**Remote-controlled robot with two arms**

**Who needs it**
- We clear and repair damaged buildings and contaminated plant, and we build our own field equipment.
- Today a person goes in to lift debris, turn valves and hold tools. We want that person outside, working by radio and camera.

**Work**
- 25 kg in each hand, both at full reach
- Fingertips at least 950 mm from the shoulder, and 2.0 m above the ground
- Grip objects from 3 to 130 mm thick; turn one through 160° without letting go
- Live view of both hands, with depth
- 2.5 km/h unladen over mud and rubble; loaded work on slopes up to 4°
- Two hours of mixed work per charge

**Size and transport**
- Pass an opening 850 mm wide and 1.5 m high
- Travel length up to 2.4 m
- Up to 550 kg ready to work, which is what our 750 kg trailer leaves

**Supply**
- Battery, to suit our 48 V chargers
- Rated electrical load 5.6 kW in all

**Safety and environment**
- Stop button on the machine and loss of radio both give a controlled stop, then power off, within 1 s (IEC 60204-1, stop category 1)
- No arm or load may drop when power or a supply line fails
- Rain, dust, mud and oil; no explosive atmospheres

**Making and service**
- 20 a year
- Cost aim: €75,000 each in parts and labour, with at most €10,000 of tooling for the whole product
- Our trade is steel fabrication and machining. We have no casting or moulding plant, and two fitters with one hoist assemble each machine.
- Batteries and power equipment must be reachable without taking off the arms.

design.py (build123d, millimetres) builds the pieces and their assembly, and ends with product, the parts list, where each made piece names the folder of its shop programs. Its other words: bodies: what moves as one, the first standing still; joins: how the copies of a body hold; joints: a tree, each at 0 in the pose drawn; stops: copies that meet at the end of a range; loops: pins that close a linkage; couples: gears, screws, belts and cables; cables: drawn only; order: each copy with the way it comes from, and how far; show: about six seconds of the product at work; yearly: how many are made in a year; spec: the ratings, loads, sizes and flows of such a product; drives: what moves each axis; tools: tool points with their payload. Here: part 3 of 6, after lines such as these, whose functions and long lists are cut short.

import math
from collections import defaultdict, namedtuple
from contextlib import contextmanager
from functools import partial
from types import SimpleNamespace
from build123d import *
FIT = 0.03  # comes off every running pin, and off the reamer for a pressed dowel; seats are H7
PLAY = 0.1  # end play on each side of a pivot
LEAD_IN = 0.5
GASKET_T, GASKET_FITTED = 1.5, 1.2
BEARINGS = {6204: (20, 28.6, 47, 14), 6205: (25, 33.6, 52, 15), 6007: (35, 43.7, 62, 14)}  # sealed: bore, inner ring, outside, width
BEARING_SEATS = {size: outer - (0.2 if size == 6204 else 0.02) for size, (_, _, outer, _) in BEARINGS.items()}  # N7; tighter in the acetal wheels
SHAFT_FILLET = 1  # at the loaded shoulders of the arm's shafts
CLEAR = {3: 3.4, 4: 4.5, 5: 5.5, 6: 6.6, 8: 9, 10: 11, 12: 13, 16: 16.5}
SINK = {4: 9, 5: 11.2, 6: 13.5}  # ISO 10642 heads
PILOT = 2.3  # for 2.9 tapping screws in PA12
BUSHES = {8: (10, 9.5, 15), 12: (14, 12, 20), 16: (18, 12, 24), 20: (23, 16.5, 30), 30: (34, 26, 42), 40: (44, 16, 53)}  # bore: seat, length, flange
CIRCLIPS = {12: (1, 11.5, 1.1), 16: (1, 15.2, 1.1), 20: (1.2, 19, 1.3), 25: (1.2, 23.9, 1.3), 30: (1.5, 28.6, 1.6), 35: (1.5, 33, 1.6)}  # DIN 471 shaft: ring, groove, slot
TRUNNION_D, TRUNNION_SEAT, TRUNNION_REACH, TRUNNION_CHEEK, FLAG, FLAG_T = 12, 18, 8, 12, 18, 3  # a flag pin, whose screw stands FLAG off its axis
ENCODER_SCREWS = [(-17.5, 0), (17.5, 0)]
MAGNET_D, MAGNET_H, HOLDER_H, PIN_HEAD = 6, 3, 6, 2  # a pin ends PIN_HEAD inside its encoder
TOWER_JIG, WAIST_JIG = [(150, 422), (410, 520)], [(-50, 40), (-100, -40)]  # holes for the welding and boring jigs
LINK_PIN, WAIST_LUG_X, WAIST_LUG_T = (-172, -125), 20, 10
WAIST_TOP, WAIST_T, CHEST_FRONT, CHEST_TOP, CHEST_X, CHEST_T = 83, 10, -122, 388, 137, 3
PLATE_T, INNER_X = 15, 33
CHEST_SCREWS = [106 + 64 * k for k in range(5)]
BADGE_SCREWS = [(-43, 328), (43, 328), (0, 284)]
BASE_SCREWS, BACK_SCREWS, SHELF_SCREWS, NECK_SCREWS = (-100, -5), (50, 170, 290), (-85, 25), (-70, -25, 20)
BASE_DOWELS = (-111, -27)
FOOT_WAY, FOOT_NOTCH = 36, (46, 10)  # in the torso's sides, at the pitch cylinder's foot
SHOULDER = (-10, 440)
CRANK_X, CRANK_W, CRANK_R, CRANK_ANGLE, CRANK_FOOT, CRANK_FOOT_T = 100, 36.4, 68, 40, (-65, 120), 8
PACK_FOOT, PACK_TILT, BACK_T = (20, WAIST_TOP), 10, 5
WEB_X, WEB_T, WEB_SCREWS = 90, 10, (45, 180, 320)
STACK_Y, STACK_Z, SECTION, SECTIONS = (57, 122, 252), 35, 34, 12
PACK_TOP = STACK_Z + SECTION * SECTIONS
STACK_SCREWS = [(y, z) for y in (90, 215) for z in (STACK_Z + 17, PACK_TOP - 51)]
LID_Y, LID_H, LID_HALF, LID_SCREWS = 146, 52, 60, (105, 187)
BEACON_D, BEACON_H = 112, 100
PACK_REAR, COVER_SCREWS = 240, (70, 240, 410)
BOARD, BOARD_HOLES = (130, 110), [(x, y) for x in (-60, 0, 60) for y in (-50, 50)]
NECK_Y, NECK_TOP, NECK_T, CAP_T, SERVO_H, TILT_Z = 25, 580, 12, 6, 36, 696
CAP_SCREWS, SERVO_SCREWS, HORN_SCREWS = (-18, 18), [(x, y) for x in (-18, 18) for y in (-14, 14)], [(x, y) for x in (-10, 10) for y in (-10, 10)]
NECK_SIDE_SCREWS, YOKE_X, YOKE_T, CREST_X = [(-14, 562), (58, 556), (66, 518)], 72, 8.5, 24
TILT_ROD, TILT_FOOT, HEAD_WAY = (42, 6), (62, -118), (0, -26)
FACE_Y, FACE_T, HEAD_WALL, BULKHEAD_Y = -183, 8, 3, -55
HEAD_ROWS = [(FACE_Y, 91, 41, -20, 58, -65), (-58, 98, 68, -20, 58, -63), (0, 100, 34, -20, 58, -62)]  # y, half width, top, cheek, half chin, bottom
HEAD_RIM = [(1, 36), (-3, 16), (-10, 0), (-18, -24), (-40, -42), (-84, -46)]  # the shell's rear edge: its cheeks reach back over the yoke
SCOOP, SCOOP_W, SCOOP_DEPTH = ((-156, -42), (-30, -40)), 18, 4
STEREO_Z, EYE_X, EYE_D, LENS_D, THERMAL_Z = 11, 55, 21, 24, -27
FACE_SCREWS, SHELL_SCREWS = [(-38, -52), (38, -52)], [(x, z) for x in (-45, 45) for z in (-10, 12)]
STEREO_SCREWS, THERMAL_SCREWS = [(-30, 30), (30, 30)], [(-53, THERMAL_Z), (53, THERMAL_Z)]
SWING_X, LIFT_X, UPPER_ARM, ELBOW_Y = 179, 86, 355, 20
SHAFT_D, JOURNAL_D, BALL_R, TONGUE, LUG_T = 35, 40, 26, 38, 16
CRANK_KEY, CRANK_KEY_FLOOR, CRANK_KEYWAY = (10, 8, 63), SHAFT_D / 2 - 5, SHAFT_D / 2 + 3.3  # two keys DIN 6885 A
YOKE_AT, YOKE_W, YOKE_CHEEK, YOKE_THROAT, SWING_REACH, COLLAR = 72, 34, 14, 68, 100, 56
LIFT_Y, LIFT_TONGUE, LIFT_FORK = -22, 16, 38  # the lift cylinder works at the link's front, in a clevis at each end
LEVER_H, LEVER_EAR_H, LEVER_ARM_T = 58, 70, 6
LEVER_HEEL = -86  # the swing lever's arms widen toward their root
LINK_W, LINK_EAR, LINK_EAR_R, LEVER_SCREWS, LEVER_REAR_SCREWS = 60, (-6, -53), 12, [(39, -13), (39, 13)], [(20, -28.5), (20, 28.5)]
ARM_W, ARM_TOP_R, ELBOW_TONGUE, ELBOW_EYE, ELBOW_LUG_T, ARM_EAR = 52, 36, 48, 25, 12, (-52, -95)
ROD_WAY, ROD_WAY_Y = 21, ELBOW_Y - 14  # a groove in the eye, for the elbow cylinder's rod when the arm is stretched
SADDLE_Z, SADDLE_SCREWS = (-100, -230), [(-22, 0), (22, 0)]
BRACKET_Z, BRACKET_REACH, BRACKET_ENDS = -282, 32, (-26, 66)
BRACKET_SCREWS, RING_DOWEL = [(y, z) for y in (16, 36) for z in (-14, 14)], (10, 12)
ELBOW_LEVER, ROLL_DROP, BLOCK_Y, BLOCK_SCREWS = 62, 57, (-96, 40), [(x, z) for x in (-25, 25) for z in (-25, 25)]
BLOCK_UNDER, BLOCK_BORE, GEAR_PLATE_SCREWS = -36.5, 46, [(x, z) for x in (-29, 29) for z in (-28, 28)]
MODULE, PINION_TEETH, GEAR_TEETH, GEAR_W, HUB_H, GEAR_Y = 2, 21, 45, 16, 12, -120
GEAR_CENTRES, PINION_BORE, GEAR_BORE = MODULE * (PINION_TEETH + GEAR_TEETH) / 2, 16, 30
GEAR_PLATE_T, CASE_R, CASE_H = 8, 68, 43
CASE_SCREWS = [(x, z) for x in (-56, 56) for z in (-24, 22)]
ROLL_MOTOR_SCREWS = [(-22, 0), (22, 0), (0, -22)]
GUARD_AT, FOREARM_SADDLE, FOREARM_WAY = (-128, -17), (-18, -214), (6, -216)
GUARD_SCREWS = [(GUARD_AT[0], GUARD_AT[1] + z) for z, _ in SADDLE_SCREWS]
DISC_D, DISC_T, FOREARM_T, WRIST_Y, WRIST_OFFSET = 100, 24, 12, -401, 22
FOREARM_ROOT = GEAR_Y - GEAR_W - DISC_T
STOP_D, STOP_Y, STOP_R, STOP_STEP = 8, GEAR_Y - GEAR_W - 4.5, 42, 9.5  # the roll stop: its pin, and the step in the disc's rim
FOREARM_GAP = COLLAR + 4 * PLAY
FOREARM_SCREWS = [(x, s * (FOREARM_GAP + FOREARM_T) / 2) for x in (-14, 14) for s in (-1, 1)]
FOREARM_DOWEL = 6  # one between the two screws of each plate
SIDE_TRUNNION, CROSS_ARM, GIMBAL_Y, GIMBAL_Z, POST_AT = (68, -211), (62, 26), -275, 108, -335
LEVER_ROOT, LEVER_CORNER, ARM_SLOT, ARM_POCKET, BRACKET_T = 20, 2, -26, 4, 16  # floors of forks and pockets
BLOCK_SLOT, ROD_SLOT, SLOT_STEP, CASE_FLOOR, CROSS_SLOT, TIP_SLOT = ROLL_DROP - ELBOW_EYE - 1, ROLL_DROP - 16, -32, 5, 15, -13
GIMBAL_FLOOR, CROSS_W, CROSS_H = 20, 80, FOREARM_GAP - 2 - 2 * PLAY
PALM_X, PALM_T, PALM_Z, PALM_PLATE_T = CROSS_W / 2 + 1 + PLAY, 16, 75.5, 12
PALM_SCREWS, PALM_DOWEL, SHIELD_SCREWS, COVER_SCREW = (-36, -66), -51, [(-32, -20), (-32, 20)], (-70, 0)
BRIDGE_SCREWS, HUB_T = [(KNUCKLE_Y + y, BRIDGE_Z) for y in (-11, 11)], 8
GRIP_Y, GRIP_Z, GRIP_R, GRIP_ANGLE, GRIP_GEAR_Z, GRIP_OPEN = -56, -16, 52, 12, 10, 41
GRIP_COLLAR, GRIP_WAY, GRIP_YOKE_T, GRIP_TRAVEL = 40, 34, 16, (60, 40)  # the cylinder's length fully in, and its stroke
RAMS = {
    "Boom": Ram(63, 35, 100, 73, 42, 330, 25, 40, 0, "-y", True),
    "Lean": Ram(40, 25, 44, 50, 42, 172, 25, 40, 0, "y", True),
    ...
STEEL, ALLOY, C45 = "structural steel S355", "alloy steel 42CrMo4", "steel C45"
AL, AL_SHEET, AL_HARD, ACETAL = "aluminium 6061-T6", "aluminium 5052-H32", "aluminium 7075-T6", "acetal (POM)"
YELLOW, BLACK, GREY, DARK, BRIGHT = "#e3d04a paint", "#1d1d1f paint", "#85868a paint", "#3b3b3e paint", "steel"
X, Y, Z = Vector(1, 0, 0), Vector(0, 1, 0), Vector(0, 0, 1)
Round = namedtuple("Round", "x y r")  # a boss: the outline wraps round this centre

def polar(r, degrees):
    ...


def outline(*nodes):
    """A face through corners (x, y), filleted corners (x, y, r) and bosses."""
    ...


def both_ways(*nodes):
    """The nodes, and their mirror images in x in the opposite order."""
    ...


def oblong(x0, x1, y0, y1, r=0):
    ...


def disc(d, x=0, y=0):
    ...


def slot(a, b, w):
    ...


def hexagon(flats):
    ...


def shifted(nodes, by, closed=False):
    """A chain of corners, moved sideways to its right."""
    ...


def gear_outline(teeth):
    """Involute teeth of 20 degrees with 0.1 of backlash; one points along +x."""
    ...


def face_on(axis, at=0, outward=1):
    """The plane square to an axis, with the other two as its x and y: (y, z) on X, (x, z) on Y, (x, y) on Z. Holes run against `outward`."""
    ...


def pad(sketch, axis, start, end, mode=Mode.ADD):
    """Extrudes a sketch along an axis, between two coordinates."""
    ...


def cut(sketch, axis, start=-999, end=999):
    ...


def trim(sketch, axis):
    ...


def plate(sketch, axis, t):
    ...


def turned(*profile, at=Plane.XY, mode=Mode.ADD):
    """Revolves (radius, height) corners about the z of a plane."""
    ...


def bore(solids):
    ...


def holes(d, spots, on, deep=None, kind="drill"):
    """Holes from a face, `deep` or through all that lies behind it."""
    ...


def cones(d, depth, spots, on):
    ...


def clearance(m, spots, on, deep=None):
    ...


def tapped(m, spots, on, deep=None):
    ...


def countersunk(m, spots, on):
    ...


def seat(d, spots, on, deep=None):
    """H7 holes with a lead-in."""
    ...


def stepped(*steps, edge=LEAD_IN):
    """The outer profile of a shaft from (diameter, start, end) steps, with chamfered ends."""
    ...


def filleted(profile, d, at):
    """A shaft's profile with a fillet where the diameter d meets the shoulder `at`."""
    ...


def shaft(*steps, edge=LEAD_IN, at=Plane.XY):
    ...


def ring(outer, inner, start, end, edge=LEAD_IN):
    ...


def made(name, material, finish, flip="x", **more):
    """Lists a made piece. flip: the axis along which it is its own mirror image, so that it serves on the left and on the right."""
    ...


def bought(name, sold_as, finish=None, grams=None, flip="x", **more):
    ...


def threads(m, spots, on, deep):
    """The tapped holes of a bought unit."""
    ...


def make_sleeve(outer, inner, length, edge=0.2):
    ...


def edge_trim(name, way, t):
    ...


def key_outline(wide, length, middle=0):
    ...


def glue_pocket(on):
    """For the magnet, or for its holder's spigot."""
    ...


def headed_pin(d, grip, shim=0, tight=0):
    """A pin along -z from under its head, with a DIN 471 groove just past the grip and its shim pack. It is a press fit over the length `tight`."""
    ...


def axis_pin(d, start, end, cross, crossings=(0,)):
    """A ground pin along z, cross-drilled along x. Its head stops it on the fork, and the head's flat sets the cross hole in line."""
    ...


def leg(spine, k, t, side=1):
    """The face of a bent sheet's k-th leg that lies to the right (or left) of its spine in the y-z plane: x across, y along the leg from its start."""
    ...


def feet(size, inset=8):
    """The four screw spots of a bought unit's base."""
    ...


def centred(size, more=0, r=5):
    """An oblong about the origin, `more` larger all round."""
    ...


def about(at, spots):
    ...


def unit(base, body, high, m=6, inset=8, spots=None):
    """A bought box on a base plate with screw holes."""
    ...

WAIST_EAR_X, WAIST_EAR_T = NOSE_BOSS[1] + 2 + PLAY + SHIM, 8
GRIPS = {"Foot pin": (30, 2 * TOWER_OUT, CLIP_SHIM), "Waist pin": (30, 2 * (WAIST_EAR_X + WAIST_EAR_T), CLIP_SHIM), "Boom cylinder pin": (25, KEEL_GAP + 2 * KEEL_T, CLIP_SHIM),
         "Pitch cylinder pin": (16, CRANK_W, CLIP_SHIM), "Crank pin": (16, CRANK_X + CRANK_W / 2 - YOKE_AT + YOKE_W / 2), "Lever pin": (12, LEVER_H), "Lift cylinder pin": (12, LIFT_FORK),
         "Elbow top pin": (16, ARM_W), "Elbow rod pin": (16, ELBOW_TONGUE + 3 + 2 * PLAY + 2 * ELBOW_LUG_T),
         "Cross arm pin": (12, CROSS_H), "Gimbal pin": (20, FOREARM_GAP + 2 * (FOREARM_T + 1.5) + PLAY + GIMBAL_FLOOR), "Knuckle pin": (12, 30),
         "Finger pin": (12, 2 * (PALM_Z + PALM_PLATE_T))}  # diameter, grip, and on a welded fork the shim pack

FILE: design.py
@made("Finger pin", ALLOY, BRIGHT)
def make_finger_pin():
    return headed_pin(*GRIPS["Finger pin"])


# ---------------------------------------------------------------- waist and torso
WAIST_UNDER = WAIST_TOP - WAIST_T
PLATE_XS = [s * x for s in (-1, 1) for x in (INNER_X + PLATE_T / 2, CHEST_X - PLATE_T / 2)]
PACK = Pos(0, *PACK_FOOT) * Rot(X=-PACK_TILT)  # the valve pack leans back along the torso plates' rear edge
NECK_SHELF_T = 12


def in_pack(axis, at, outward=1):
    def on(p):
        point, out = face_on(axis, at, outward)(p)
        return (PACK * Pos(point)).position, out.rotate(Axis.X, -PACK_TILT)
    return on


@made("Waist plate", STEEL, GREY)
def make_waist_plate():
    with BuildPart() as part:
        pad(oblong(-CHEST_X, CHEST_X, CHEST_FRONT, 48, 3), "Z", WAIST_UNDER, WAIST_TOP)
        clearance(8, [(x, y) for x in PLATE_XS for y in BASE_SCREWS], face_on("Z", WAIST_TOP))
        seat(6 - FIT, [(x, y) for x in PLATE_XS for y in BASE_DOWELS], face_on("Z", WAIST_UNDER, -1))
        cut(slot((0, -90), (0, 15), 24), "Z")  # drain
    return part.part


@made("Waist lug", STEEL, GREY)
def make_waist_lug():
    with BuildPart() as part:
        plate(outline((-85, WAIST_UNDER), Round(*LINK_PIN, 30), (-40, -52, 20), Round(0, 0, 32), (40, WAIST_UNDER)), "X", WAIST_LUG_T)
        seat(30, [(0, 0)], face_on("X", WAIST_LUG_T / 2))
        seat(20, [LINK_PIN], face_on("X", WAIST_LUG_T / 2))
        holes(WAIST_LUG_T, WAIST_JIG, face_on("X", WAIST_LUG_T / 2))
    return part.part


@made("Waist ear", STEEL, YELLOW)
def make_waist_ear():
    with BuildPart() as part:
        plate(outline((-60, WAIST_UNDER), Round(0, 0, 32), (40, WAIST_UNDER)), "X", WAIST_EAR_T)
        seat(30, [(0, 0)], face_on("X", WAIST_EAR_T / 2))
    return part.part


@made("Cylinder foot", STEEL, YELLOW)
def make_cylinder_foot():
    y = CRANK_FOOT[0]
    with BuildPart() as part:
        plate(outline((y - 24, WAIST_TOP), (y + 24, WAIST_TOP), Round(*CRANK_FOOT, 17)), "X", CRANK_FOOT_T)
        seat(16, [CRANK_FOOT], face_on("X", CRANK_FOOT_T / 2))
    return part.part


def torso_plate(inner):
    front, half = CHEST_FRONT + CHEST_T + 1.5 * inner, PLATE_T / 2  # the chest plate bears on the sides alone
    nape = tuple(in_pack("Y", 0)((0, 335))[0])[1:]
    with BuildPart() as part:
        plate(outline((front, WAIST_TOP), PACK_FOOT, (*nape, 10), Round(*SHOULDER, 45), (-62, CHEST_TOP + 4, 12), (front, CHEST_TOP)), "X", PLATE_T)
        side = face_on("X", half)
        seat(BUSHES[20 if inner else JOURNAL_D][0], [SHOULDER], side)
        tapped(8, [(0, y) for y in BASE_SCREWS], face_on("Z", WAIST_TOP, -1), 24)
        seat(6, [(0, y) for y in BASE_DOWELS], face_on("Z", WAIST_TOP, -1), 14)
        tapped(6, [(0, z) for z in BACK_SCREWS], in_pack("Y", 0), 18)
        if inner:
            cut(outline((-92, 125, 16), (0, 125, 16), (38, 345, 16), (-92, 345, 16)), "X")
            tapped(3, about(SHOULDER, ENCODER_SCREWS), side)
            clearance(6, [(y, CHEST_TOP - NECK_SHELF_T / 2 - 8) for y in SHELF_SCREWS], side)
        else:
            cut(disc(FOOT_WAY, *CRANK_FOOT), "X")
            cut(Pos(CRANK_FOOT[0], WAIST_TOP) * centred((FOOT_NOTCH[0], 2 * FOOT_NOTCH[1]), r=5.5), "X")
            tapped(5, [(0, z) for z in CHEST_SCREWS], face_on("Y", front, -1), 12)
    return part.part


@made("Torso side", AL, YELLOW)
def make_torso_side():
    return torso_plate(False)


@made("Torso rib", AL, YELLOW)
def make_torso_rib():
    return torso_plate(True)


@made("Chest plate", AL_SHEET, YELLOW)
def make_chest_plate():
    with BuildPart() as part:
        pad(oblong(-CHEST_X, CHEST_X, WAIST_TOP, CHEST_TOP, 2), "Y", CHEST_FRONT, CHEST_FRONT + CHEST_T)
        on = face_on("Y", CHEST_FRONT, -1)
        clearance(5, [(x, z) for x in PLATE_XS[1::2] for z in CHEST_SCREWS], on)
        tapped(4, BADGE_SCREWS, on)
    return part.part


@made("Badge plate", AL_SHEET, BLACK)
def make_badge_plate():
    with BuildPart() as part:
        pad(outline(*both_ways((26, 274, 6), (54, 304, 10), (54, CHEST_TOP, 2))), "Y", CHEST_FRONT - 3, CHEST_FRONT)
        clearance(4, BADGE_SCREWS, face_on("Y", CHEST_FRONT - 3, -1))
    return part.part


BACK_WAY, BACK_WAY_X = slot((0, 90), (0, 260), 30), 68  # hose ways
edge_trim("Back trim", BACK_WAY, BACK_T)


@made("Back plate", AL, YELLOW)
def make_back_plate():
    with BuildPart() as part:
        pad(oblong(-CHEST_X, CHEST_X, 15, 332, 4), "Y", 0, BACK_T)
        clearance(6, [(x, z) for x in PLATE_XS for z in BACK_SCREWS], face_on("Y", BACK_T))
        clearance(5, [(s * (WEB_X + WEB_T / 2), z) for s in (-1, 1) for z in WEB_SCREWS], face_on("Y", BACK_T))
        for s in (-1, 1):
            cut(Pos(s * BACK_WAY_X, 0) * BACK_WAY, "Y")
        cut(slot((0, 90), (0, 260), 40), "Y")
    return part.part


WEB_BROW = [(BACK_T, 372), (STACK_Y[0] + 5, PACK_TOP)]
SWITCH_SCREWS = [(s * (WEB_X + WEB_T / 2), math.dist(*WEB_BROW) / 2) for s in (-1, 1)]


@made("Pack web", AL, BLACK)
def make_pack_web():
    with BuildPart() as part:
        plate(outline((BACK_T, 20, 4), (PACK_REAR, 20, 4), (PACK_REAR, PACK_TOP, 4), *WEB_BROW[::-1]), "X", WEB_T)
        for z0, z1 in ((85, 205), (235, 362)):
            cut(oblong(35, PACK_REAR - 28, z0, z1, 20), "X")
        clearance(6, STACK_SCREWS, face_on("X", WEB_T / 2))
        tapped(5, [(0, z) for z in WEB_SCREWS], face_on("Y", BACK_T, -1), 18)
        tapped(4, [(0, z) for z in COVER_SCREWS], face_on("Y", PACK_REAR), 13)
        tapped(4, [(0, y) for y in LID_SCREWS], face_on("Z", PACK_TOP), 13)
        tapped(4, [(0, SWITCH_SCREWS[0][1])], leg(WEB_BROW, 0, 0, -1), 13)
    return part.part


PACK_BOARDS = [(0, 150), (0, 290)]
BOX, BOX_AT, BOX_FRONT, BOX_WALL, BOX_RIM = (164, 280), (0, 220), 195, 3, 10
BOX_SCREWS = about(BOX_AT, feet(BOX, BOX_RIM / 2) + [(s * (BOX[0] - BOX_RIM) / 2, z) for s in (-1, 1) for z in (-45, 45)])
ENTRY, ENTRY_LEADS = (88, 26), {"coils": (-30, 14), "switched": (-10, 7), "logic": (4, 6), "encoders": (15, 4), "pressure": (25, 4), "other": (35, 5)}  # each lead's place and diameter


@made("Pack cover", AL_SHEET, BLACK)
def make_pack_cover():
    with BuildPart() as part:
        pad(oblong(-WEB_X - WEB_T, WEB_X + WEB_T, 24, PACK_TOP, 4), "Y", PACK_REAR, PACK_REAR + 2)
        on = face_on("Y", PACK_REAR + 2)
        clearance(4, [(s * (WEB_X + WEB_T / 2), z) for s in (-1, 1) for z in COVER_SCREWS], on)
        holes(4.2, [p for at in PACK_BOARDS for p in about(at, BOARD_HOLES)], on)
        holes(3.2, BOX_SCREWS, on)
    return part.part


def box_outline(inset):
    return Pos(BOX_AT) * centred(BOX, -inset)

@made("Driver box", "PA12", "black plastic")
def make_driver_box():
    """It shuts the two valve drivers in against the pack's cover, away from rain, dust and oil."""
    with BuildPart() as part:
        pad(box_outline(0), "Y", BOX_FRONT, PACK_REAR - GASKET_FITTED)
        cut(box_outline(BOX_WALL), "Y", BOX_FRONT + BOX_WALL, PACK_REAR - 15)
        cut(box_outline(BOX_RIM), "Y", BOX_FRONT + BOX_WALL, PACK_REAR)
        for at in PACK_BOARDS:
            cut(Pos(at) * centred(ENTRY), "Y")
        holes(PILOT, BOX_SCREWS, face_on("Y", PACK_REAR - GASKET_FITTED), 11)
    return part.part


@made("Box gasket", "rubber NBR", "black rubber")
def make_box_gasket():
    with BuildPart() as part:
        pad(box_outline(0) - box_outline(BOX_RIM), "Y", PACK_REAR - GASKET_T, PACK_REAR)
        holes(4, BOX_SCREWS, face_on("Y", PACK_REAR))
    return part.part


@bought("Cable entry", "snap-in cable entry plate 88 x 26 for six leads, split, IP65", "black rubber", 20, material="rubber NBR", flexible=True)
def make_cable_entry():
    with BuildPart() as part:
        pad(centred(ENTRY, 3), "Z", -BOX_WALL - 2, 4)
        cut(centred(ENTRY, 4) - centred(ENTRY), "Z", -BOX_WALL, 0)
        for x, d in ENTRY_LEADS.values():
            cut(disc(d, x), "Z")
    return part.part


BEACON_SCREWS = [(-30, 0), (30, 0)]


@made("Pack lid", "PA12", "black plastic")
def make_pack_lid():
    with BuildPart() as part:
        pad(oblong(-WEB_X - WEB_T - 4, WEB_X + WEB_T + 4, -LID_HALF, LID_HALF, 3), "Z", 0, 5)
        pad(oblong(-WEB_X + 2, WEB_X - 2, -LID_HALF, LID_HALF, 3), "Z", 0, LID_H)
        cut(oblong(-WEB_X + 5, WEB_X - 5, 3 - LID_HALF, LID_HALF - 3, 2), "Z", 0, LID_H - 4)
        clearance(4, [(s * (WEB_X + WEB_T / 2), y - LID_Y) for s in (-1, 1) for y in LID_SCREWS] + BEACON_SCREWS, face_on("Z", LID_H))
        holes(16, [(0, 0)], face_on("Z", LID_H))
        pad(oblong(-4, 44, 18, 36, 2), "Y", -LID_HALF - 1, -LID_HALF)  # the pad for its rating plate
    return part.part


@bought("Beacon", f"amber warning beacon 24 V 6 W on an aluminium base, {BEACON_D} mm", "#f5803a plastic", 300, material="aluminium", threads=threads(4, BEACON_SCREWS, face_on("Z", 0, -1), 10))
def make_beacon():
    with BuildPart() as part:
        r = BEACON_D / 2
        turned((0, 0), (r + 3, 0), (r + 3, 14), (r, 18), (r - 1, BEACON_H - 2, 7), (0, BEACON_H))
        tapped(4, BEACON_SCREWS, face_on("Z", 0, -1), 10)
    return part.part


@bought("Network switch", "finned Ethernet and power switch for the cameras, 24 V 8 W", BLACK, 550, material="aluminium")
def make_network_switch():
    with BuildPart() as part:
        unit((2 * (WEB_X + WEB_T) + 4, 66), (2 * WEB_X - 10, 66), 24, 4, spots=[(x, 0) for x, _ in SWITCH_SCREWS])
        for y in range(-24, 25, 12):
            cut(oblong(y - 3, y + 3, 15, 24), "X")
    return part.part


STACK_THREADS = [(y, z - (STACK_Z + PACK_TOP) / 2) for y, z in STACK_SCREWS]
STACK_THREADS += [(y, -z) for y, z in STACK_THREADS]


@bought("Valve stack", "proportional valve bank, 12 sections with pilot-operated check valves and adjustable port reliefs, coils 24 V 0.8 A, 210 bar", "#2b2b2e paint", 11000, "z", material="aluminium",
        threads=threads(6, STACK_THREADS, face_on("X", 0, -1), 14))
def make_valve_stack():
    front, step, rear = STACK_Y
    body = [(0, front), (45, front), (45, step), (96, step), (96, rear), (0, rear)]
    half = SECTION * SECTIONS / 2
    with BuildPart() as part:
        pad(outline(*shifted(body, -1, closed=True)), "Z", -half, half)
        pad(oblong(0, 2, front + 1, rear - 1), "Z", -half, half)
        for k in range(SECTIONS):
            z = SECTION * (k + 0.5) - half
            pad(outline(*body), "Z", z - SECTION / 2 + 0.6, z + SECTION / 2 - 0.6)
            pad(disc(16, 24, z), "Y", front - 18, rear + 20)
            pad(disc(16, 72, z), "Y", rear, rear + 14)
        cut(Pos(96, (step + rear) / 2) * centred((3, 1.2), r=0), "Z")  # the seam between the sections and their relief blocks
        tapped(6, STACK_THREADS, face_on("X", 0, -1), 14)
    return part.part


# ---------------------------------------------------------------- neck and head
NECK_FOOT = CHEST_TOP - 8
YOKE_FLOOR = NECK_TOP + CAP_T + SERVO_H - TILT_Z


@made("Neck shelf", AL, YELLOW)
def make_neck_shelf():
    with BuildPart() as part:
        pad(oblong(-INNER_X, INNER_X, -105, 45), "Z", NECK_FOOT - NECK_SHELF_T, NECK_FOOT)
        clearance(6, [(0, y) for y in NECK_SCREWS], face_on("Z", NECK_FOOT))
        for s in (-1, 1):
            tapped(6, [(y, NECK_FOOT - NECK_SHELF_T / 2) for y in SHELF_SCREWS], face_on("X", s * INNER_X, s), 18)
    return part.part


@made("Neck plate", AL, BLACK)
def make_neck_plate():
    with BuildPart() as part:
        plate(outline((-98, NECK_FOOT), (42, NECK_FOOT), (42, 470, 20), (82, 520, 10), (NECK_Y + 36, NECK_TOP), (NECK_Y - 38, NECK_TOP), (-92, 470, 20)), "X", NECK_T)
        cut(outline((-14, 545, 6), (-62, 478, 6), (30, 492, 6)), "X")
        cut(outline((8, 552, 5), (46, 510, 5), (46, 552, 5)), "X")
        tapped(4, NECK_SIDE_SCREWS, face_on("X", NECK_T / 2))
        tapped(6, [(0, y) for y in NECK_SCREWS], face_on("Z", NECK_FOOT, -1), 20)
        tapped(5, [(0, NECK_Y + y) for y in CAP_SCREWS], face_on("Z", NECK_TOP), 16)
    return part.part


@made("Neck cap", AL, BLACK)
def make_neck_cap():
    with BuildPart() as part:
        pad(disc(64), "Z", 0, CAP_T)
        countersunk(5, [(0, y) for y in CAP_SCREWS], face_on("Z", CAP_T))
        clearance(4, SERVO_SCREWS, face_on("Z", CAP_T))
    return part.part


PAN_SERVO = "geared servo 24 V 20 W, 100:1, 6 Nm, with output bearing and absolute encoder, CAN"


@bought("Pan servo", PAN_SERVO, BLACK, 290, material="aluminium", threads=threads(4, SERVO_SCREWS, face_on("Z", 0, -1), 9))
def make_pan_servo():
    with BuildPart() as part:
        shaft((58, 0, SERVO_H - 3), edge=1.5)
        for k in range(8):  # cooling ribs stand between these
            cut(Rot(Z=45 * (k + 0.5)) * oblong(26, 30, -6, 6), "Z", 0, SERVO_H - 8)
        holes(40.1, [(0, 0)], face_on("Z", SERVO_H), 16)
        tapped(4, SERVO_SCREWS, face_on("Z", 0, -1), 9)
    return part.part


@bought("Pan servo flange", PAN_SERVO, "aluminium", 40, material="aluminium", threads=threads(4, HORN_SCREWS, face_on("Z", SERVO_H), 9))
def make_pan_servo_flange():
    with BuildPart() as part:
        shaft((40, SERVO_H - 16, SERVO_H))
        tapped(4, HORN_SCREWS, face_on("Z", SERVO_H), 9)
    return part.part


@made("Head yoke", "PA12", "black plastic")
def make_head_yoke():
    floor, out = YOKE_FLOOR, YOKE_X + YOKE_T
    with BuildPart() as part:
        plate(outline(*both_ways((36, floor, 6), (out, -32, 8), (out, 30), (YOKE_X, 30), (YOKE_X, -27, 4), (28, floor + 8, 4))), "Y", 50)
        trim(outline(Round(0, 0, 23), (-24, floor - 1), (24, floor - 1)), "X")
        plate(outline((20, floor), (46, floor, 6), (46, TILT_FOOT[1] + 8, 3), Round(*TILT_FOOT, 8), (TILT_FOOT[0] + 2, floor + 8, 8), (20, floor + 8)), "X", 36)
        cut(oblong(-11, 11, TILT_FOOT[1] - 20, 0), "Y", 34, 99)
        for s in (-1, 1):
            pad(disc(32) - disc(25), "X", s * out, s * (out + 2))
        holes(4, [TILT_FOOT], face_on("X", 18))
        holes(BUSHES[8][0], [(0, 0)], face_on("X", out))
        clearance(4, HORN_SCREWS, face_on("Z", floor + 8))
    return part.part


FRAME_X = YOKE_X - 1 - PLAY


@made("Head frame", "PA12", "black plastic")
def make_head_frame():
    crown, nape = HEAD_ROWS[1], HEAD_ROWS[2]
    with BuildPart() as part:
        plate(outline((BULKHEAD_Y, -20), Round(0, 0, 21), (BULKHEAD_Y, 22)), "X", 2 * FRAME_X)
        trim(outline(*both_ways((52, BULKHEAD_Y), (52, -16), (FRAME_X, -8), (FRAME_X, 30))), "Z")
        cut(oblong(-34, 34, -15, 16, 4), "Y", BULKHEAD_Y, 12)
        for s in (-1, 1):  # the crest and tail
            pad(outline((nape[0] + 0.5, 10), (58, -34, 6), (90, 2, 4), (crown[0] + 16, crown[2] + 3, 4), (crown[0], crown[2] + 5), (crown[0], crown[2] + 1), (nape[0] + 0.5, nape[2] + 0.7)), "X", s * CREST_X - 4, s * CREST_X + 4)
            holes(8.2, [(0, 0)], face_on("X", s * FRAME_X, s), 16)  # its dowel is set in epoxy
        plate(outline((10, 16), (30, 22), (58, 13), (58, 16), (10, 36)), "X", 44)
        plate(disc(12, *TILT_ROD), "X", 44)
        cut(oblong(-4.2, 4.2, TILT_ROD[1] - 8, TILT_ROD[1] + 8), "Y", 30, 50)
        holes(4, [TILT_ROD], face_on("X", 28))
        holes(14, [HEAD_WAY], face_on("Z", 0))  # cable way
        holes(PILOT, SHELL_SCREWS, face_on("Y", BULKHEAD_Y, -1), 12)
    return part.part


def head_section(row, wall=0):
    y, half, top, cheek, chin, bottom = row
    corners = shifted(both_ways((chin, bottom), (half, cheek), (half, top)), -wall, closed=True)
    return Plane.XZ.offset(-y) * outline(*[(*p, r - wall) for p, r in zip(corners, (8, 12, 22, 22, 12, 8))])


def head_form(wall, mode=Mode.ADD):
    """The shell's outer shape, or with a wall its room, with a scoop in each cheek."""
    with BuildPart(mode=Mode.PRIVATE) as form:
        loft([head_section(row, wall) for row in HEAD_ROWS], ruled=True)
        cut(slot(*SCOOP, SCOOP_W + 2 * wall), "X")
        loft([head_section(row, wall + SCOOP_DEPTH) for row in HEAD_ROWS], ruled=True)
    add(form.part, mode=mode)


@made("Head shell", "PA12", YELLOW)
def make_head_shell():
    with BuildPart() as part:
        head_form(0)
        head_form(HEAD_WALL, Mode.SUBTRACT)
        for s in (-1, 1):  # the crest runs on over the crown
            pad(outline((-124, 52.5), (-116, 60), (-58.5, 73), (-58.5, 66.5)), "X", s * CREST_X - 4, s * CREST_X + 4)
        plate(outline((-162, -63), (-157, -69), (-98, -68), (-93, -62)), "X", 88)  # the skid under the chin
        pad(oblong(HEAD_WALL / 2 - HEAD_ROWS[1][1], HEAD_ROWS[1][1] - HEAD_WALL / 2, -15, 20), "Y", BULKHEAD_Y - 4, BULKHEAD_Y)
        cut(outline(*HEAD_RIM, (HEAD_RIM[-1][0], -80), (20, -80), (20, HEAD_RIM[0][1])), "X")
        cut(oblong(-30, 30, -10, 14, 4), "Y", BULKHEAD_Y - 4, BULKHEAD_Y)
        holes(3.2, SHELL_SCREWS, face_on("Y", BULKHEAD_Y), 4)
        for x, z in FACE_SCREWS:
            pad(outline(Round(x, z, 5), (x - 5, z - 11.5), (x + 5, z - 11.5)), "Y", FACE_Y + FACE_T, FACE_Y + FACE_T + 14)
        holes(PILOT, FACE_SCREWS, face_on("Y", FACE_Y + FACE_T, -1), 12)
    return part.part


STEREO, THERMAL, EYES, FACE_SINK = (140, 26), (90, 32), [(s * EYE_X, STEREO_Z) for s in (-1, 1)], 4


@made("Face plate", "PA12", "#3c3c3f plastic")
def make_face_plate():
    """One flat plate: the lenses and the thermal camera's window lie flush in it, and its screws are sunk."""
    front, back = face_on("Y", FACE_Y, -1), face_on("Y", FACE_Y + FACE_T)
    with BuildPart() as part:
        extrude(head_section(HEAD_ROWS[0], HEAD_WALL + 0.5), amount=FACE_T, dir=Y)
        holes(LENS_D + 0.6, EYES, front)
        cut(Pos(0, THERMAL_Z) * centred(THERMAL, 0.3, 7), "Y")
        holes(3.2, FACE_SCREWS, front)
        holes(6.4, FACE_SCREWS, front, FACE_SINK)
        holes(PILOT, STEREO_SCREWS + THERMAL_SCREWS, back, FACE_T - 1)
    return part.part


def camera(size, z, front, deep, ears):
    back = FACE_Y + FACE_T
    pad(Pos(0, z) * centred(size, r=7), "Y", front, front + deep)
    for x, ear in ears:
        pad(slot((x, ear), (x * 0.7, z), 9), "Y", back, back + 3)
    holes(3.2, ears, face_on("Y", back + 3), 3)


STEREO_CAMERA = "stereo camera, 110 mm base, with two LED lamps, Ethernet, 24 V 6 W"


@bought("Stereo camera", STEREO_CAMERA, "black glass", 160, material="aluminium")
def make_stereo_camera():
    with BuildPart() as part:
        camera(STEREO, STEREO_Z, FACE_Y + FACE_T, 26, STEREO_SCREWS)
        for at in EYES:
            pad(disc(LENS_D, *at), "Y", FACE_Y, FACE_Y + FACE_T)
        holes(EYE_D, EYES, face_on("Y", FACE_Y, -1), 4)
    return part.part


bought("Camera eye", STEREO_CAMERA, "#cfeaff glass", 3, material="glass")(partial(make_sleeve, EYE_D, 0, 3.5, 0.4))


@bought("Thermal camera", "thermal camera, Ethernet, 24 V 3 W", "#111113 plastic", 110, material="aluminium")
def make_thermal_camera():
    with BuildPart() as part:
        camera(THERMAL, THERMAL_Z, FACE_Y + 1, 30, THERMAL_SCREWS)
        cut(oblong(-8, 8, THERMAL_Z - 8, THERMAL_Z + 8, 3) - disc(9, 0, THERMAL_Z), "Y", FACE_Y + 1, FACE_Y + 3)
    return part.part


TILT_SERVO = "linear servo actuator 24 V 20 W, 200 N, 45 mm/s, stroke 50, self-locking, with position feedback"


@bought("Tilt servo", TILT_SERVO, "aluminium", 95, material="aluminium")
def make_tilt_servo():
    with BuildPart() as part:
        pad(oblong(-10.8, 10.8, -17, 7, 3), "Z", -6, 58)
        pad(disc(12), "Z", 58, 90)
        cut(disc(7.1), "Z", 8, 90)
        cut(disc(4 + FIT), "X")
    return part.part


@bought("Tilt servo rod", TILT_SERVO, "chrome", 15, material="steel")
def make_tilt_servo_rod():
    with BuildPart() as part:
        pad(disc(7), "Z", -90, 0)
        plate(disc(9), "X", 8)
        cut(disc(4 + FIT), "X")
    return part.part


# ---------------------------------------------------------------- shoulder
SHAFT_STEP, SHAFT_HEAD = INNER_X + PLATE_T + 1.5 + PLAY, CHEST_X + 2 + PLAY
LINK_GAP_Z, ARM_GAP, BLOCK_GAP = (w / 2 + 1.5 + PLAY for w in (TONGUE, LINK_W, ELBOW_TONGUE))  # half the room in each fork
LINK_TOP, ARM_FORK, BLOCK_X = LINK_GAP_Z + LUG_T, ARM_GAP + LUG_T, BLOCK_GAP + ELBOW_LUG_T
CRANK_HUB, CRANK_HUB_R, CRANK_SLOT = (YOKE_AT - YOKE_W / 2, CHEST_X - PLATE_T - 2 * PLAY), 32, 27  # between the shaft's circlip and its shoulder
CRANK_KEY_X, YOKE_OUT = sum(CRANK_HUB) / 2, COLLAR / 2 + 2 * PLAY + YOKE_CHEEK


@made("Shoulder shaft", ALLOY, YELLOW, "y")
def make_shoulder_shaft():
    """Along x, from the encoder's magnet to the ball-ended tongue of the swing joint."""
    along = Plane((0, 0, 0), x_dir=Y, z_dir=X)
    (_, groove, wide), clip, shoulder = CIRCLIPS[SHAFT_D], CRANK_HUB[0], CRANK_HUB[1]
    steps = stepped((20 - FIT, INNER_X - PIN_HEAD, SHAFT_STEP), (SHAFT_D - FIT, SHAFT_STEP, clip - wide), (groove, clip - wide, clip), (SHAFT_D - FIT, clip, shoulder),
                    (JOURNAL_D - FIT, shoulder, SHAFT_HEAD), (2 * BALL_R, SHAFT_HEAD, SWING_X))
    with BuildPart() as part:
        turned((0, INNER_X - PIN_HEAD), *filleted(steps[:-2], SHAFT_D - FIT, shoulder), (BALL_R, SWING_X + BALL_R - 0.5, BALL_R - 4), (0, SWING_X + BALL_R - 0.5), at=along)
        for s in (-1, 1):
            cut(oblong(SHAFT_HEAD + 6, SWING_X + 40, -40, 40), "Z", s * TONGUE / 2, s * 40)
            cut(Rot(Z=-90) * key_outline(*CRANK_KEY[::2], CRANK_KEY_X), "Y", s * CRANK_KEY_FLOOR, s * 40)
        glue_pocket(face_on("X", INNER_X - PIN_HEAD, -1))
        seat(20, [(SWING_X, 0)], face_on("Z", TONGUE / 2))
        holes(6, [(SWING_X, 0)], face_on("Y", BALL_R))
    return part.part


def shoulder_crank(side):
    """The pitch crank and the swing cylinder's trunnion yoke, on one long hub with two keys. The crank's pin lies along -y from the shaft."""
    first, last = (side * x for x in CRANK_HUB)
    inner, tip, eye = YOKE_OUT - YOKE_CHEEK, -SWING_REACH - 16, RAMS["Pitch"].eye / 2 + 2 * PLAY
    arm = [(-45, YOKE_OUT, 30), (tip, YOKE_OUT, 4), (tip, inner, 2), (-YOKE_THROAT, inner, 10)]

    def cheek(s):
        return lambda p: tuple(v.rotate(Axis.X, -CRANK_ANGLE) for v in face_on("Z", s * YOKE_OUT, s)(p))

    with BuildPart() as part:
        with BuildSketch(mode=Mode.PRIVATE) as yoke:
            add(Rot(Z=-CRANK_ANGLE) * outline(Round(0, 0, CRANK_HUB_R + 2), *arm, *[(y, -z, *r) for y, z, *r in arm[::-1]]))
            add(outline(Round(0, 0, CRANK_HUB_R + 2), Round(-CRANK_R, 0, 17)))
            fillet([v for v in yoke.vertices() if abs(Vector(v).rotate(Axis.Z, CRANK_ANGLE).Y + YOKE_OUT) < 0.01 and v.X > -SWING_REACH], 10)
        pad(yoke.sketch.face(), "X", first, first + side * YOKE_W)
        pad(outline(Round(0, 0, CRANK_HUB_R), Round(-CRANK_R, 0, 16)), "X", first, side * (CRANK_X + CRANK_W / 2))
        pad(disc(2 * CRANK_HUB_R - 4), "X", first, last)
        cut(oblong(side * CRANK_X - eye, side * CRANK_X + eye, -99, -CRANK_SLOT), "Z")
        holes(SHAFT_D, [(0, 0)], face_on("X", last, side), kind="ream")
        cones(SHAFT_D + 2 * SHAFT_FILLET, SHAFT_FILLET, [(0, 0)], face_on("X", last, side))
        seat(16, [(-CRANK_R, 0)], face_on("X", side * (CRANK_X + CRANK_W / 2), side))
        seat(TRUNNION_SEAT, [(side * YOKE_AT, -SWING_REACH)], cheek(1))
        for s in (-1, 1):
            tapped(5, [(side * YOKE_AT, FLAG - SWING_REACH)], cheek(s), YOKE_CHEEK)
        bore(Solid.extrude(Plane.YZ.offset(first) * (Rot(Z=-CRANK_ANGLE) * centred((2 * CRANK_KEYWAY, CRANK_KEY[0]), r=0)), X * (last - first)))  # DIN 6885 keyways
    return part.part


@made("Left shoulder crank", AL_HARD, DARK)
def make_left_shoulder_crank():
    return shoulder_crank(1)


@made("Right shoulder crank", AL_HARD, DARK)
def make_right_shoulder_crank():
    return shoulder_crank(-1)


@made("Shoulder link", AL_HARD, YELLOW, "y")
def make_shoulder_link():
    """From the swing axis, z, to the lift axis, along y."""
    half, web, x, tongue = LINK_W / 2, BALL_R + 3, LINK_EAR[0], LIFT_Y + LIFT_TONGUE / 2
    with BuildPart() as part:
        plate(outline((-half, LINK_TOP), (-half, LINK_GAP_Z), (web, LINK_GAP_Z, 6), (web, -LINK_GAP_Z, 6), (-half, -LINK_GAP_Z), (-half, -LINK_TOP),
                      (50, -LINK_TOP, 20), Round(LIFT_X, 0, 26), (50, LINK_TOP, 20)), "Y", LINK_W)
        pad(outline((x - 19, 1 - LINK_TOP), (x - 19, -LINK_TOP), (x - 12, -LINK_TOP, 6), Round(*LINK_EAR, LINK_EAR_R), (x + 20, -LINK_TOP, 10), (x + 30, -LINK_TOP), (x + 30, 1 - LINK_TOP)), "Y", -half, tongue)
        trim(outline(Round(0, 0, half), (200, -half), (200, half)), "Z")
        seat(BUSHES[20][0], [(0, 0)], face_on("Z", LINK_TOP), 2 * LINK_TOP)
        tapped(3, [(y, x) for x, y in ENCODER_SCREWS], face_on("Z", LINK_TOP), 11)
        seat(20, [(LIFT_X, 0)], face_on("Y", half))
        seat(12, [LINK_EAR], face_on("Y", tongue))
        holes(6, [(LIFT_X, 0)], face_on("Z", LINK_TOP))
        clearance(8, LEVER_REAR_SCREWS, face_on("Y", half))
        for s in (-1, 1):
            tapped(8, LEVER_SCREWS, face_on("Y", s * half, s), 24)
    return part.part


@made("Swing lever", AL_HARD, GREY, "z")
def make_swing_lever():
    """Two slim arms on a root block, whose ears take the rear screws."""
    root, gap = -LINK_W / 2, RAMS["Swing"].eye / 2 + 2 * PLAY
    with BuildPart() as part:
        plate(outline((12, root), (47, root), (49, -55, 12), Round(LIFT_X, -SWING_REACH, 10), (12, LEVER_HEEL, 20)), "Z", LEVER_H)
        plate(oblong(12, 28, root - LEVER_ROOT, root), "Z", LEVER_EAR_H)
        cut(oblong(-200, root - LEVER_ROOT, -gap, gap, LEVER_CORNER), "X")
        seat(12, [(LIFT_X, -SWING_REACH)], face_on("Z", LEVER_H / 2))
        clearance(8, LEVER_SCREWS, face_on("Y", root))
        tapped(8, LEVER_REAR_SCREWS, face_on("Y", root), 15)
    return part.part


@made("Swing pin", ALLOY, BRIGHT)
def make_swing_pin():
    return axis_pin(20, -LINK_TOP, LINK_TOP, 6)


@made("Lift pin", ALLOY, BRIGHT)
def make_lift_pin():
    return axis_pin(20, 1 - ARM_FORK, ARM_FORK, 6)


@made("Pin cap", AL, "aluminium")
def make_pin_cap():
    with BuildPart() as part:
        shaft((44, 0, 5), (28, 5, 16), edge=1)
        clearance(3, ENCODER_SCREWS, face_on("Z", 0, -1))
    return part.part


@made("Elbow pin", ALLOY, BRIGHT)
def make_elbow_pin():
    return axis_pin(20, -BLOCK_X, BLOCK_X, 6)


DOWEL_SEAT, SCREW_COLLAR = RING_DOWEL[1] / 2 + 0.5, 10
bought("Screw collar", f"spacer sleeve 5.3 x 9.5 x {SCREW_COLLAR}, steel", "zinc steel", material="steel")(partial(make_sleeve, 9.5, 5.3, SCREW_COLLAR))


@made("Upper arm", AL, YELLOW)
def make_upper_arm():
    """From the lift axis, along y, down to the elbow axis, along x."""
    half, knee = ARM_W / 2, -UPPER_ARM + 32
    with BuildPart() as part:
        plate(outline((ARM_FORK, ARM_TOP_R), (ARM_GAP, ARM_TOP_R), (ARM_GAP, -45, 10), (-ARM_GAP, -45, 10), (-ARM_GAP, ARM_TOP_R), (-ARM_FORK, ARM_TOP_R), (-ARM_FORK, -74, 10),
                      (ARM_EAR[0] - 17, -80, 10), (ARM_EAR[0] - 17, -112, 16), (-20, -108, 10), (4, -128, 12), (8, knee - 4, 10), Round(ELBOW_Y, -UPPER_ARM, ELBOW_EYE), (ARM_FORK, knee, 10)), "X", 2 * ARM_TOP_R)
        trim(outline(Round(0, 0, ARM_TOP_R), (-ARM_TOP_R, -500), (ARM_TOP_R, -500)), "Y")
        for s in (-1, 1):
            cut(oblong(-99, 99, -500, -68), "X", s * half, s * 50)
            cut(oblong(-99, 99, -500, knee), "X", s * ELBOW_TONGUE / 2, s * 50)
            cut(oblong(17, 35, -250, -140, 6), "X", s * (half - ARM_POCKET), s * 50)
        cut(oblong(-RAMS["Elbow"].eye / 2 - 2 * PLAY, RAMS["Elbow"].eye / 2 + 2 * PLAY, -200, -70, 10), "Y", -99, ARM_SLOT)
        cut(oblong(-ROD_WAY / 2, ROD_WAY / 2, -500, knee), "Y", -99, ROD_WAY_Y)
        seat(BUSHES[20][0], [(0, 0)], face_on("Y", -ARM_FORK, -1))
        for s in (-1, 1):
            tapped(3, ENCODER_SCREWS, face_on("Y", s * ARM_FORK, s), 11)
        seat(16, [ARM_EAR], face_on("X", half))
        seat(20, [(ELBOW_Y, -UPPER_ARM)], face_on("X", ELBOW_TONGUE / 2))
        holes(6, [(0, -UPPER_ARM)], face_on("Y", ARM_FORK))
        clearance(5, about((0, BRACKET_Z), BRACKET_SCREWS), face_on("X", half))
        for s in (-1, 1):  # for the screws' collars on the outer side, and for the ring dowels on the inner
            holes(RING_DOWEL[0], about((0, BRACKET_Z), BRACKET_SCREWS), face_on("X", s * half, s), DOWEL_SEAT, "flat")
        tapped(4, [(x, z) for x, _ in SADDLE_SCREWS for z in SADDLE_Z], face_on("Y", ARM_FORK), 9)
    return part.part


@made("Hose saddle", "PA12", "black plastic")
def make_hose_saddle():
    with BuildPart() as part:
        pad(outline(*both_ways((ARM_W / 2, 0), (ARM_W / 2, 4), (18, 4), (18, 16.5, 4))), "Y", -6, 6)
        cut(oblong(-15.5, 15.5, -5, 13.5, 2), "Y")
        clearance(4, SADDLE_SCREWS, face_on("Z", 4))
    return part.part


def lift_bracket(side):
    """A fork for the lift cylinder's rod, on a foot that is screwed to the arm."""
    front, rear, gap = LIFT_Y - LIFT_FORK / 2, LIFT_Y + LIFT_FORK / 2, LIFT_TONGUE / 2 + 2 * PLAY
    under, top = (side * z for z in BRACKET_ENDS)
    with BuildPart() as part:
        pad(outline((0, under), (0, top), (-BRACKET_T, top), (-60, side * 44, 8), Round(-BRACKET_REACH, 0, 14), (-BRACKET_T, under)), "Y", front, ARM_FORK - 3)
        cut(oblong(-99, -BRACKET_T, LIFT_Y - gap, LIFT_Y + gap), "Z")
        cut(oblong(-99, -BRACKET_T, rear, 99), "Z")
        seat(12, [(-BRACKET_REACH, 0)], face_on("Y", front, -1))
        holes(RING_DOWEL[0], BRACKET_SCREWS[:2], face_on("X"), DOWEL_SEAT)
        tapped(5, BRACKET_SCREWS, face_on("X"), BRACKET_T)
    return part.part


@made("Left lift bracket", AL, YELLOW, "z")
def make_left_lift_bracket():
    return lift_bracket(1)


@made("Right lift bracket", AL, YELLOW, "z")
def make_right_lift_bracket():
    return lift_bracket(-1)


# ---------------------------------------------------------------- elbow and forearm; y as from the elbow axis, z from the roll axis
FRONT_BEARING_Y, REAR_BEARING_Y = BLOCK_Y[0] + BEARINGS[6007][3], BLOCK_Y[1] - 18  # their shoulders in the block
ROLL_CLIP_Y, ROLL_CAP_Y = REAR_BEARING_Y + BEARINGS[6205][3] + PLAY, BLOCK_Y[1] + 5
GEAR_PLATE_Y, ROLL_FLANGE_Y, ROLL_HUB_Y = BLOCK_Y[0] - GEAR_PLATE_T, GEAR_Y + 8, GEAR_Y + 14


@made("Elbow block", AL, YELLOW)
def make_elbow_block():
    (front, rear), eye = BLOCK_Y, RAMS["Elbow"].eye / 2 + 0.6
    with BuildPart() as part:
        plate(outline((front, BLOCK_UNDER), (rear, BLOCK_UNDER), (rear, 34, 6), Round(0, ROLL_DROP, 30), (-32, ROLL_DROP + 2, 10), Round(-ELBOW_LEVER, ROLL_DROP, 16), (front, ROLL_DROP - 5, 4)), "X", 2 * BLOCK_X)
        cut(oblong(-eye, eye, ROD_SLOT, 99), "Y")
        cut(oblong(-BLOCK_GAP, BLOCK_GAP, SLOT_STEP, 99, 7.5), "Z", BLOCK_SLOT, 99)
        holes(BLOCK_BORE, [(0, 0)], face_on("Y", front, -1), kind="mill")
        seat(BEARING_SEATS[6007], [(0, 0)], face_on("Y", front, -1), FRONT_BEARING_Y - front)
        seat(BEARING_SEATS[6205], [(0, 0)], face_on("Y", rear), rear - REAR_BEARING_Y)
        tapped(6, GEAR_PLATE_SCREWS, face_on("Y", front, -1), 18)
        tapped(5, BLOCK_SCREWS, face_on("Y", rear), 14)
        seat(BUSHES[20][0], [(0, ROLL_DROP)], face_on("X", BLOCK_X))
        seat(16, [(-ELBOW_LEVER, ROLL_DROP)], face_on("X", BLOCK_X))
        for s in (-1, 1):
            tapped(3, about((0, ROLL_DROP), ENCODER_SCREWS), face_on("X", s * BLOCK_X, s), ELBOW_LUG_T)
    return part.part


@made("Roll cap", AL, YELLOW)
def make_roll_cap():
    with BuildPart() as part:
        pad(oblong(-BLOCK_X, BLOCK_X, -33, 33, 7), "Y", 0, 5)
        on = face_on("Y", 5)
        holes(26, [(0, 0)], on)
        clearance(5, BLOCK_SCREWS, on)
        tapped(3, ENCODER_SCREWS, on)
    return part.part


def pear():
    return outline(Round(0, 0, CASE_R), (-CASE_R, -46, 20), Round(0, -GEAR_CENTRES, 42), (CASE_R, -46, 20))


@made("Gear plate", AL, YELLOW)
def make_gear_plate():
    with BuildPart() as part:
        pad(pear(), "Y", GEAR_PLATE_Y, BLOCK_Y[0])
        on = face_on("Y", GEAR_PLATE_Y, -1)
        holes(54, [(0, 0)], on)  # it holds the 6007's outer ring
        holes(28.2, [(0, -GEAR_CENTRES)], on)
        countersunk(6, GEAR_PLATE_SCREWS + about((0, -GEAR_CENTRES), ROLL_MOTOR_SCREWS), on)
        clearance(5, CASE_SCREWS, on)
    return part.part


@made("Gear case", AL, BLACK)
def make_gear_case():
    front = GEAR_PLATE_Y - CASE_H
    with BuildPart() as part:
        pad(pear(), "Y", front, GEAR_PLATE_Y)
        cut(disc(DISC_D + 1), "Y")
        cut(slot((0, 0), (0, -GEAR_CENTRES), 52), "Y", front + CASE_FLOOR, GEAR_PLATE_Y)
        cut(slot((0, -GEAR_CENTRES), (0, -GEAR_CENTRES - 16), 12), "Y")  # the pinion is greased through it
        holes(4, [(-20, 57), (20, 57)], face_on("Y", front, -1), 8)
        seat(STOP_D - FIT, [(0, STOP_Y)], face_on("Z", CASE_R), CASE_R - STOP_R)
        tapped(5, CASE_SCREWS, face_on("Y", GEAR_PLATE_Y), 16)
        for s in (-1, 1):
            tapped(4, GUARD_SCREWS, face_on("X", s * CASE_R, s), 11)
    return part.part


@made("Gear guard", AL_SHEET, YELLOW)
def make_gear_guard():
    with BuildPart() as part:
        plate(outline((-136, -46, 5), (-96, -46, 3), (-96, 50, 3), (-122, 50, 5), (-136, 34, 5)), "X", 3)
        clearance(4, GUARD_SCREWS, face_on("X", 1.5))
    return part.part


ROLL_MOTOR = "orbital hydraulic motor 8 cm3 with spring brake and 5:1 planetary gearbox, 3-bolt flange, 16 mm shaft, 50 Nm"
PINION_PIN_Y, ROLL_PORTS_Y = GEAR_Y + HUB_H / 2 - BLOCK_Y[0], 148  # from the motor's flange


@bought("Roll motor", ROLL_MOTOR, DARK, 2300, material="cast iron", threads=threads(6, ROLL_MOTOR_SCREWS, face_on("Y", 0, -1), 12))
def make_roll_motor():
    with BuildPart() as part:
        pad(disc(58), "Y", 0, 112)
        pad(disc(52), "Y", 112, ROLL_PORTS_Y - 12)  # the brake
        pad(disc(28), "Y", -4, 0)
        holes(16.1, [(0, 0)], face_on("Y", -4, -1), 34)
        tapped(6, ROLL_MOTOR_SCREWS, face_on("Y", 0, -1), 12)
        for s in (-1, 1):
            pad(disc(14, s * 13, -8), "Y", ROLL_PORTS_Y - 12, ROLL_PORTS_Y)
            pad(Pos(124, 0) * hexagon(15), "X", s * 22, s * 31)  # the brake's port plugs
    return part.part


@bought("Roll motor shaft", ROLL_MOTOR, "steel", 110, material="steel")
def make_roll_motor_shaft():
    with BuildPart() as part:
        pad(disc(16 - FIT), "Y", GEAR_Y - GEAR_W - BLOCK_Y[0], 30)
        holes(6, [(0, PINION_PIN_Y)], face_on("Z", 8))
    return part.part


def pinion_blank(hub):
    pad(gear_outline(PINION_TEETH), "Z", 0, GEAR_W)
    turned((0, 0), (hub, 0), (hub, LEAD_IN - HUB_H), (hub - LEAD_IN, -HUB_H), (0, -HUB_H))


@made("Pinion", ALLOY, "blackened steel", "y")
def make_pinion():
    with BuildPart() as part:
        pinion_blank(15)
        seat(PINION_BORE, [(0, 0)], face_on("Z", GEAR_W))
        holes(6, [(0, -HUB_H / 2)], face_on("X", 15))
    return part.part


@made("Roll gear", ALLOY, "blackened steel", "y")
def make_roll_gear():
    with BuildPart() as part:
        pad(gear_outline(GEAR_TEETH), "Z", 0, GEAR_W)
        seat(GEAR_BORE, [(0, 0)], face_on("Z", GEAR_W))
        clearance(6, [(z, x) for x, z in FOREARM_SCREWS], face_on("Z", GEAR_W))
    return part.part

@made("Roll shaft", ALLOY, BRIGHT)
def make_roll_shaft():
    """Along z as the forearm's y."""
    _, groove, wide = CIRCLIPS[25]
    clip, end, front, rear, waist = ROLL_CLIP_Y, ROLL_CAP_Y + PIN_HEAD, BEARINGS[6007][0], BEARINGS[6205][0], FRONT_BEARING_Y + 4
    steps = stepped((GEAR_BORE - 2 * FIT, GEAR_Y - GEAR_W - 8, GEAR_Y), (86, GEAR_Y, ROLL_FLANGE_Y), (60, ROLL_FLANGE_Y, ROLL_HUB_Y), (42, ROLL_HUB_Y, BLOCK_Y[0]),
                    (front, BLOCK_Y[0], waist), (rear, REAR_BEARING_Y - 4, clip), (groove, clip, clip + wide), (rear, clip + wide, end))  # it tapers between its bearings
    for d, shoulder in ((60, ROLL_FLANGE_Y), (42, ROLL_HUB_Y), (front, BLOCK_Y[0])):
        steps = filleted(steps, d, shoulder)
    with BuildPart() as part:
        turned((0, steps[0][1]), *steps, (0, end))
        glue_pocket(face_on("Z", end))
        clearance(6, FOREARM_SCREWS, face_on("Z", ROLL_FLANGE_Y))
    return part.part


@made("Forearm disc", AL, BLACK)
def make_forearm_disc():
    """The step in its rim ends on the gear case's stop pin, a quarter turn each way."""
    with BuildPart() as part:
        ring(DISC_D, GEAR_BORE, 0, DISC_T, 1)
        with BuildSketch(Plane.XY.offset(DISC_T)) as step:
            add(oblong(-DISC_D, DISC_D, -DISC_D, STOP_D / 2))
            Circle(STOP_R, mode=Mode.SUBTRACT)
            fillet(step.vertices().sort_by_distance((0, 0, 0))[:2], 3.2)
        extrude(amount=-STOP_STEP, mode=Mode.SUBTRACT)
        seat(FOREARM_DOWEL, [(0, z) for _, z in FOREARM_SCREWS[:2]], face_on("Z", 0, -1), 12)
        clearance(6, FOREARM_SCREWS, face_on("Z", DISC_T))
    return part.part


@made("Forearm plate", AL, BLACK, "z")
def make_forearm_plate():
    with BuildPart() as part:
        plate(outline((-26, FOREARM_ROOT), (28, FOREARM_ROOT), Round(*SIDE_TRUNNION, 18), (22, -258, 20), (22, WRIST_Y + 40, 30), Round(0, WRIST_Y, 24), (-22, WRIST_Y + 40, 30)), "Z", FOREARM_T)
        on = face_on("Z", FOREARM_T / 2)
        seat(BUSHES[16][0], [(0, WRIST_Y)], on)
        seat(BUSHES[20][0], [(0, GIMBAL_Y)], on)
        seat(TRUNNION_SEAT, [SIDE_TRUNNION], on)
        tapped(5, about(SIDE_TRUNNION, [(-FLAG, 0)]), on)
        holes(26, [FOREARM_WAY], on)
        tapped(4, about(FOREARM_SADDLE, [(y, x) for x, y in SADDLE_SCREWS]), on)
        seat(FOREARM_DOWEL - FIT, [(0, 0)], face_on("Y", FOREARM_ROOT), 12)
        clearance(6, [(0, POST_AT)], on)
        tapped(3, about((0, WRIST_Y), ENCODER_SCREWS), on)
        tapped(6, [(x, 0) for x, _ in FOREARM_SCREWS[::2]], face_on("Y", FOREARM_ROOT), 23)
    return part.part


@made("Forearm post", AL, BLACK)
def make_forearm_post():
    with BuildPart() as part:
        plate(disc(18), "Z", FOREARM_GAP)
        for s in (-1, 1):
            tapped(6, [(0, 0)], face_on("Z", s * FOREARM_GAP / 2, s), 20)
    return part.part


FOREARM_TOP = FOREARM_GAP / 2 + FOREARM_T
GIMBAL_FOOT = FOREARM_TOP + 1.5 + PLAY


@made("Gimbal yoke", AL_HARD, BLACK)
def make_gimbal_yoke():
    inner, floor = RAMS["Wrist bend"].collar / 2 + 2 * PLAY, GIMBAL_FOOT + GIMBAL_FLOOR
    with BuildPart() as part:
        plate(outline((-20, GIMBAL_FOOT), (20, GIMBAL_FOOT), Round(0, GIMBAL_Z, 15)), "X", 2 * (inner + TRUNNION_CHEEK))
        cut(oblong(-inner, inner, floor, 200), "Y")
        seat(20, [(0, 0)], face_on("Z", floor))
        seat(TRUNNION_SEAT, [(0, GIMBAL_Z)], face_on("X", inner + TRUNNION_CHEEK))
        for s in (-1, 1):
            tapped(5, [(0, GIMBAL_Z - FLAG)], face_on("X", s * (inner + TRUNNION_CHEEK), s), TRUNNION_CHEEK)
    return part.part


@made("Wrist cross", AL_HARD, BLACK, "z")
def make_wrist_cross():
    """On the swing axis, z; the bend axis lies along x ahead of it."""
    half, front = CROSS_W / 2, -WRIST_OFFSET - 15
    with BuildPart() as part:
        plate(outline((-half, front, 4), (half, front, 4), (half, 13, 6), Round(*CROSS_ARM, 13), (24, 26, 10), (0, 18, 10), (-half, 12, 10)), "Z", CROSS_H)
        cut(oblong(CROSS_SLOT, 99, -RAMS["Wrist swing"].eye / 2 - 2 * PLAY, RAMS["Wrist swing"].eye / 2 + 2 * PLAY), "X")
        seat(16, [(0, 0)], face_on("Z", CROSS_H / 2))
        seat(12, [CROSS_ARM], face_on("Z", CROSS_H / 2))
        seat(16, [(-WRIST_OFFSET, 0)], face_on("X", half))
        holes(5, [(0, 0)], face_on("X", half))
        holes(5, [(32, -WRIST_OFFSET)], face_on("Z", CROSS_H / 2))
    return part.part


PALM_OUT, PALM_TOP = PALM_X + PALM_T, PALM_Z + PALM_PLATE_T
SHIELD_OUT = PALM_OUT + 7
HUB_OUT = SHIELD_OUT + HUB_T


@made("Wrist swing pin", ALLOY, BRIGHT)
def make_wrist_swing_pin():
    return axis_pin(16, -FOREARM_TOP, FOREARM_TOP, 5)


@made("Wrist bend pin", ALLOY, BRIGHT)
def make_wrist_bend_pin():
    return axis_pin(16, -PALM_OUT, HUB_OUT, 5, (32,))


# ---------------------------------------------------------------- hand
GRIP_SCREWS, GRIP_PIN = [(y, z) for y in (-12, 12) for z in (-26, 26)], polar(GRIP_R, 90 - GRIP_ANGLE)


@made("Palm side", AL, BLACK)
def make_palm_side():
    with BuildPart() as part:
        plate(outline(Round(0, 0, 28), (-24, PALM_Z), (-76, PALM_Z), (-76, -PALM_Z), (-24, -PALM_Z)), "X", PALM_T)
        on = face_on("X", PALM_T / 2)
        seat(BUSHES[16][0], [(0, 0)], on)
        cut(disc(GRIP_WAY, GRIP_Y, GRIP_Z), "X")
        tapped(5, [*about((GRIP_Y, GRIP_Z), GRIP_SCREWS), COVER_SCREW], on)
        tapped(4, SHIELD_SCREWS, on)
        clearance(5, BRIDGE_SCREWS, on)
        for s in (-1, 1):
            cones(SINK[5], (SINK[5] - CLEAR[5]) / 2, BRIDGE_SCREWS, face_on("X", s * PALM_T / 2, s))
        for s in (-1, 1):
            tapped(5, [(0, y) for y in PALM_SCREWS], face_on("Z", s * PALM_Z, s), 13)
            seat(5, [(0, PALM_DOWEL)], face_on("Z", s * PALM_Z, s), 10)
    return part.part
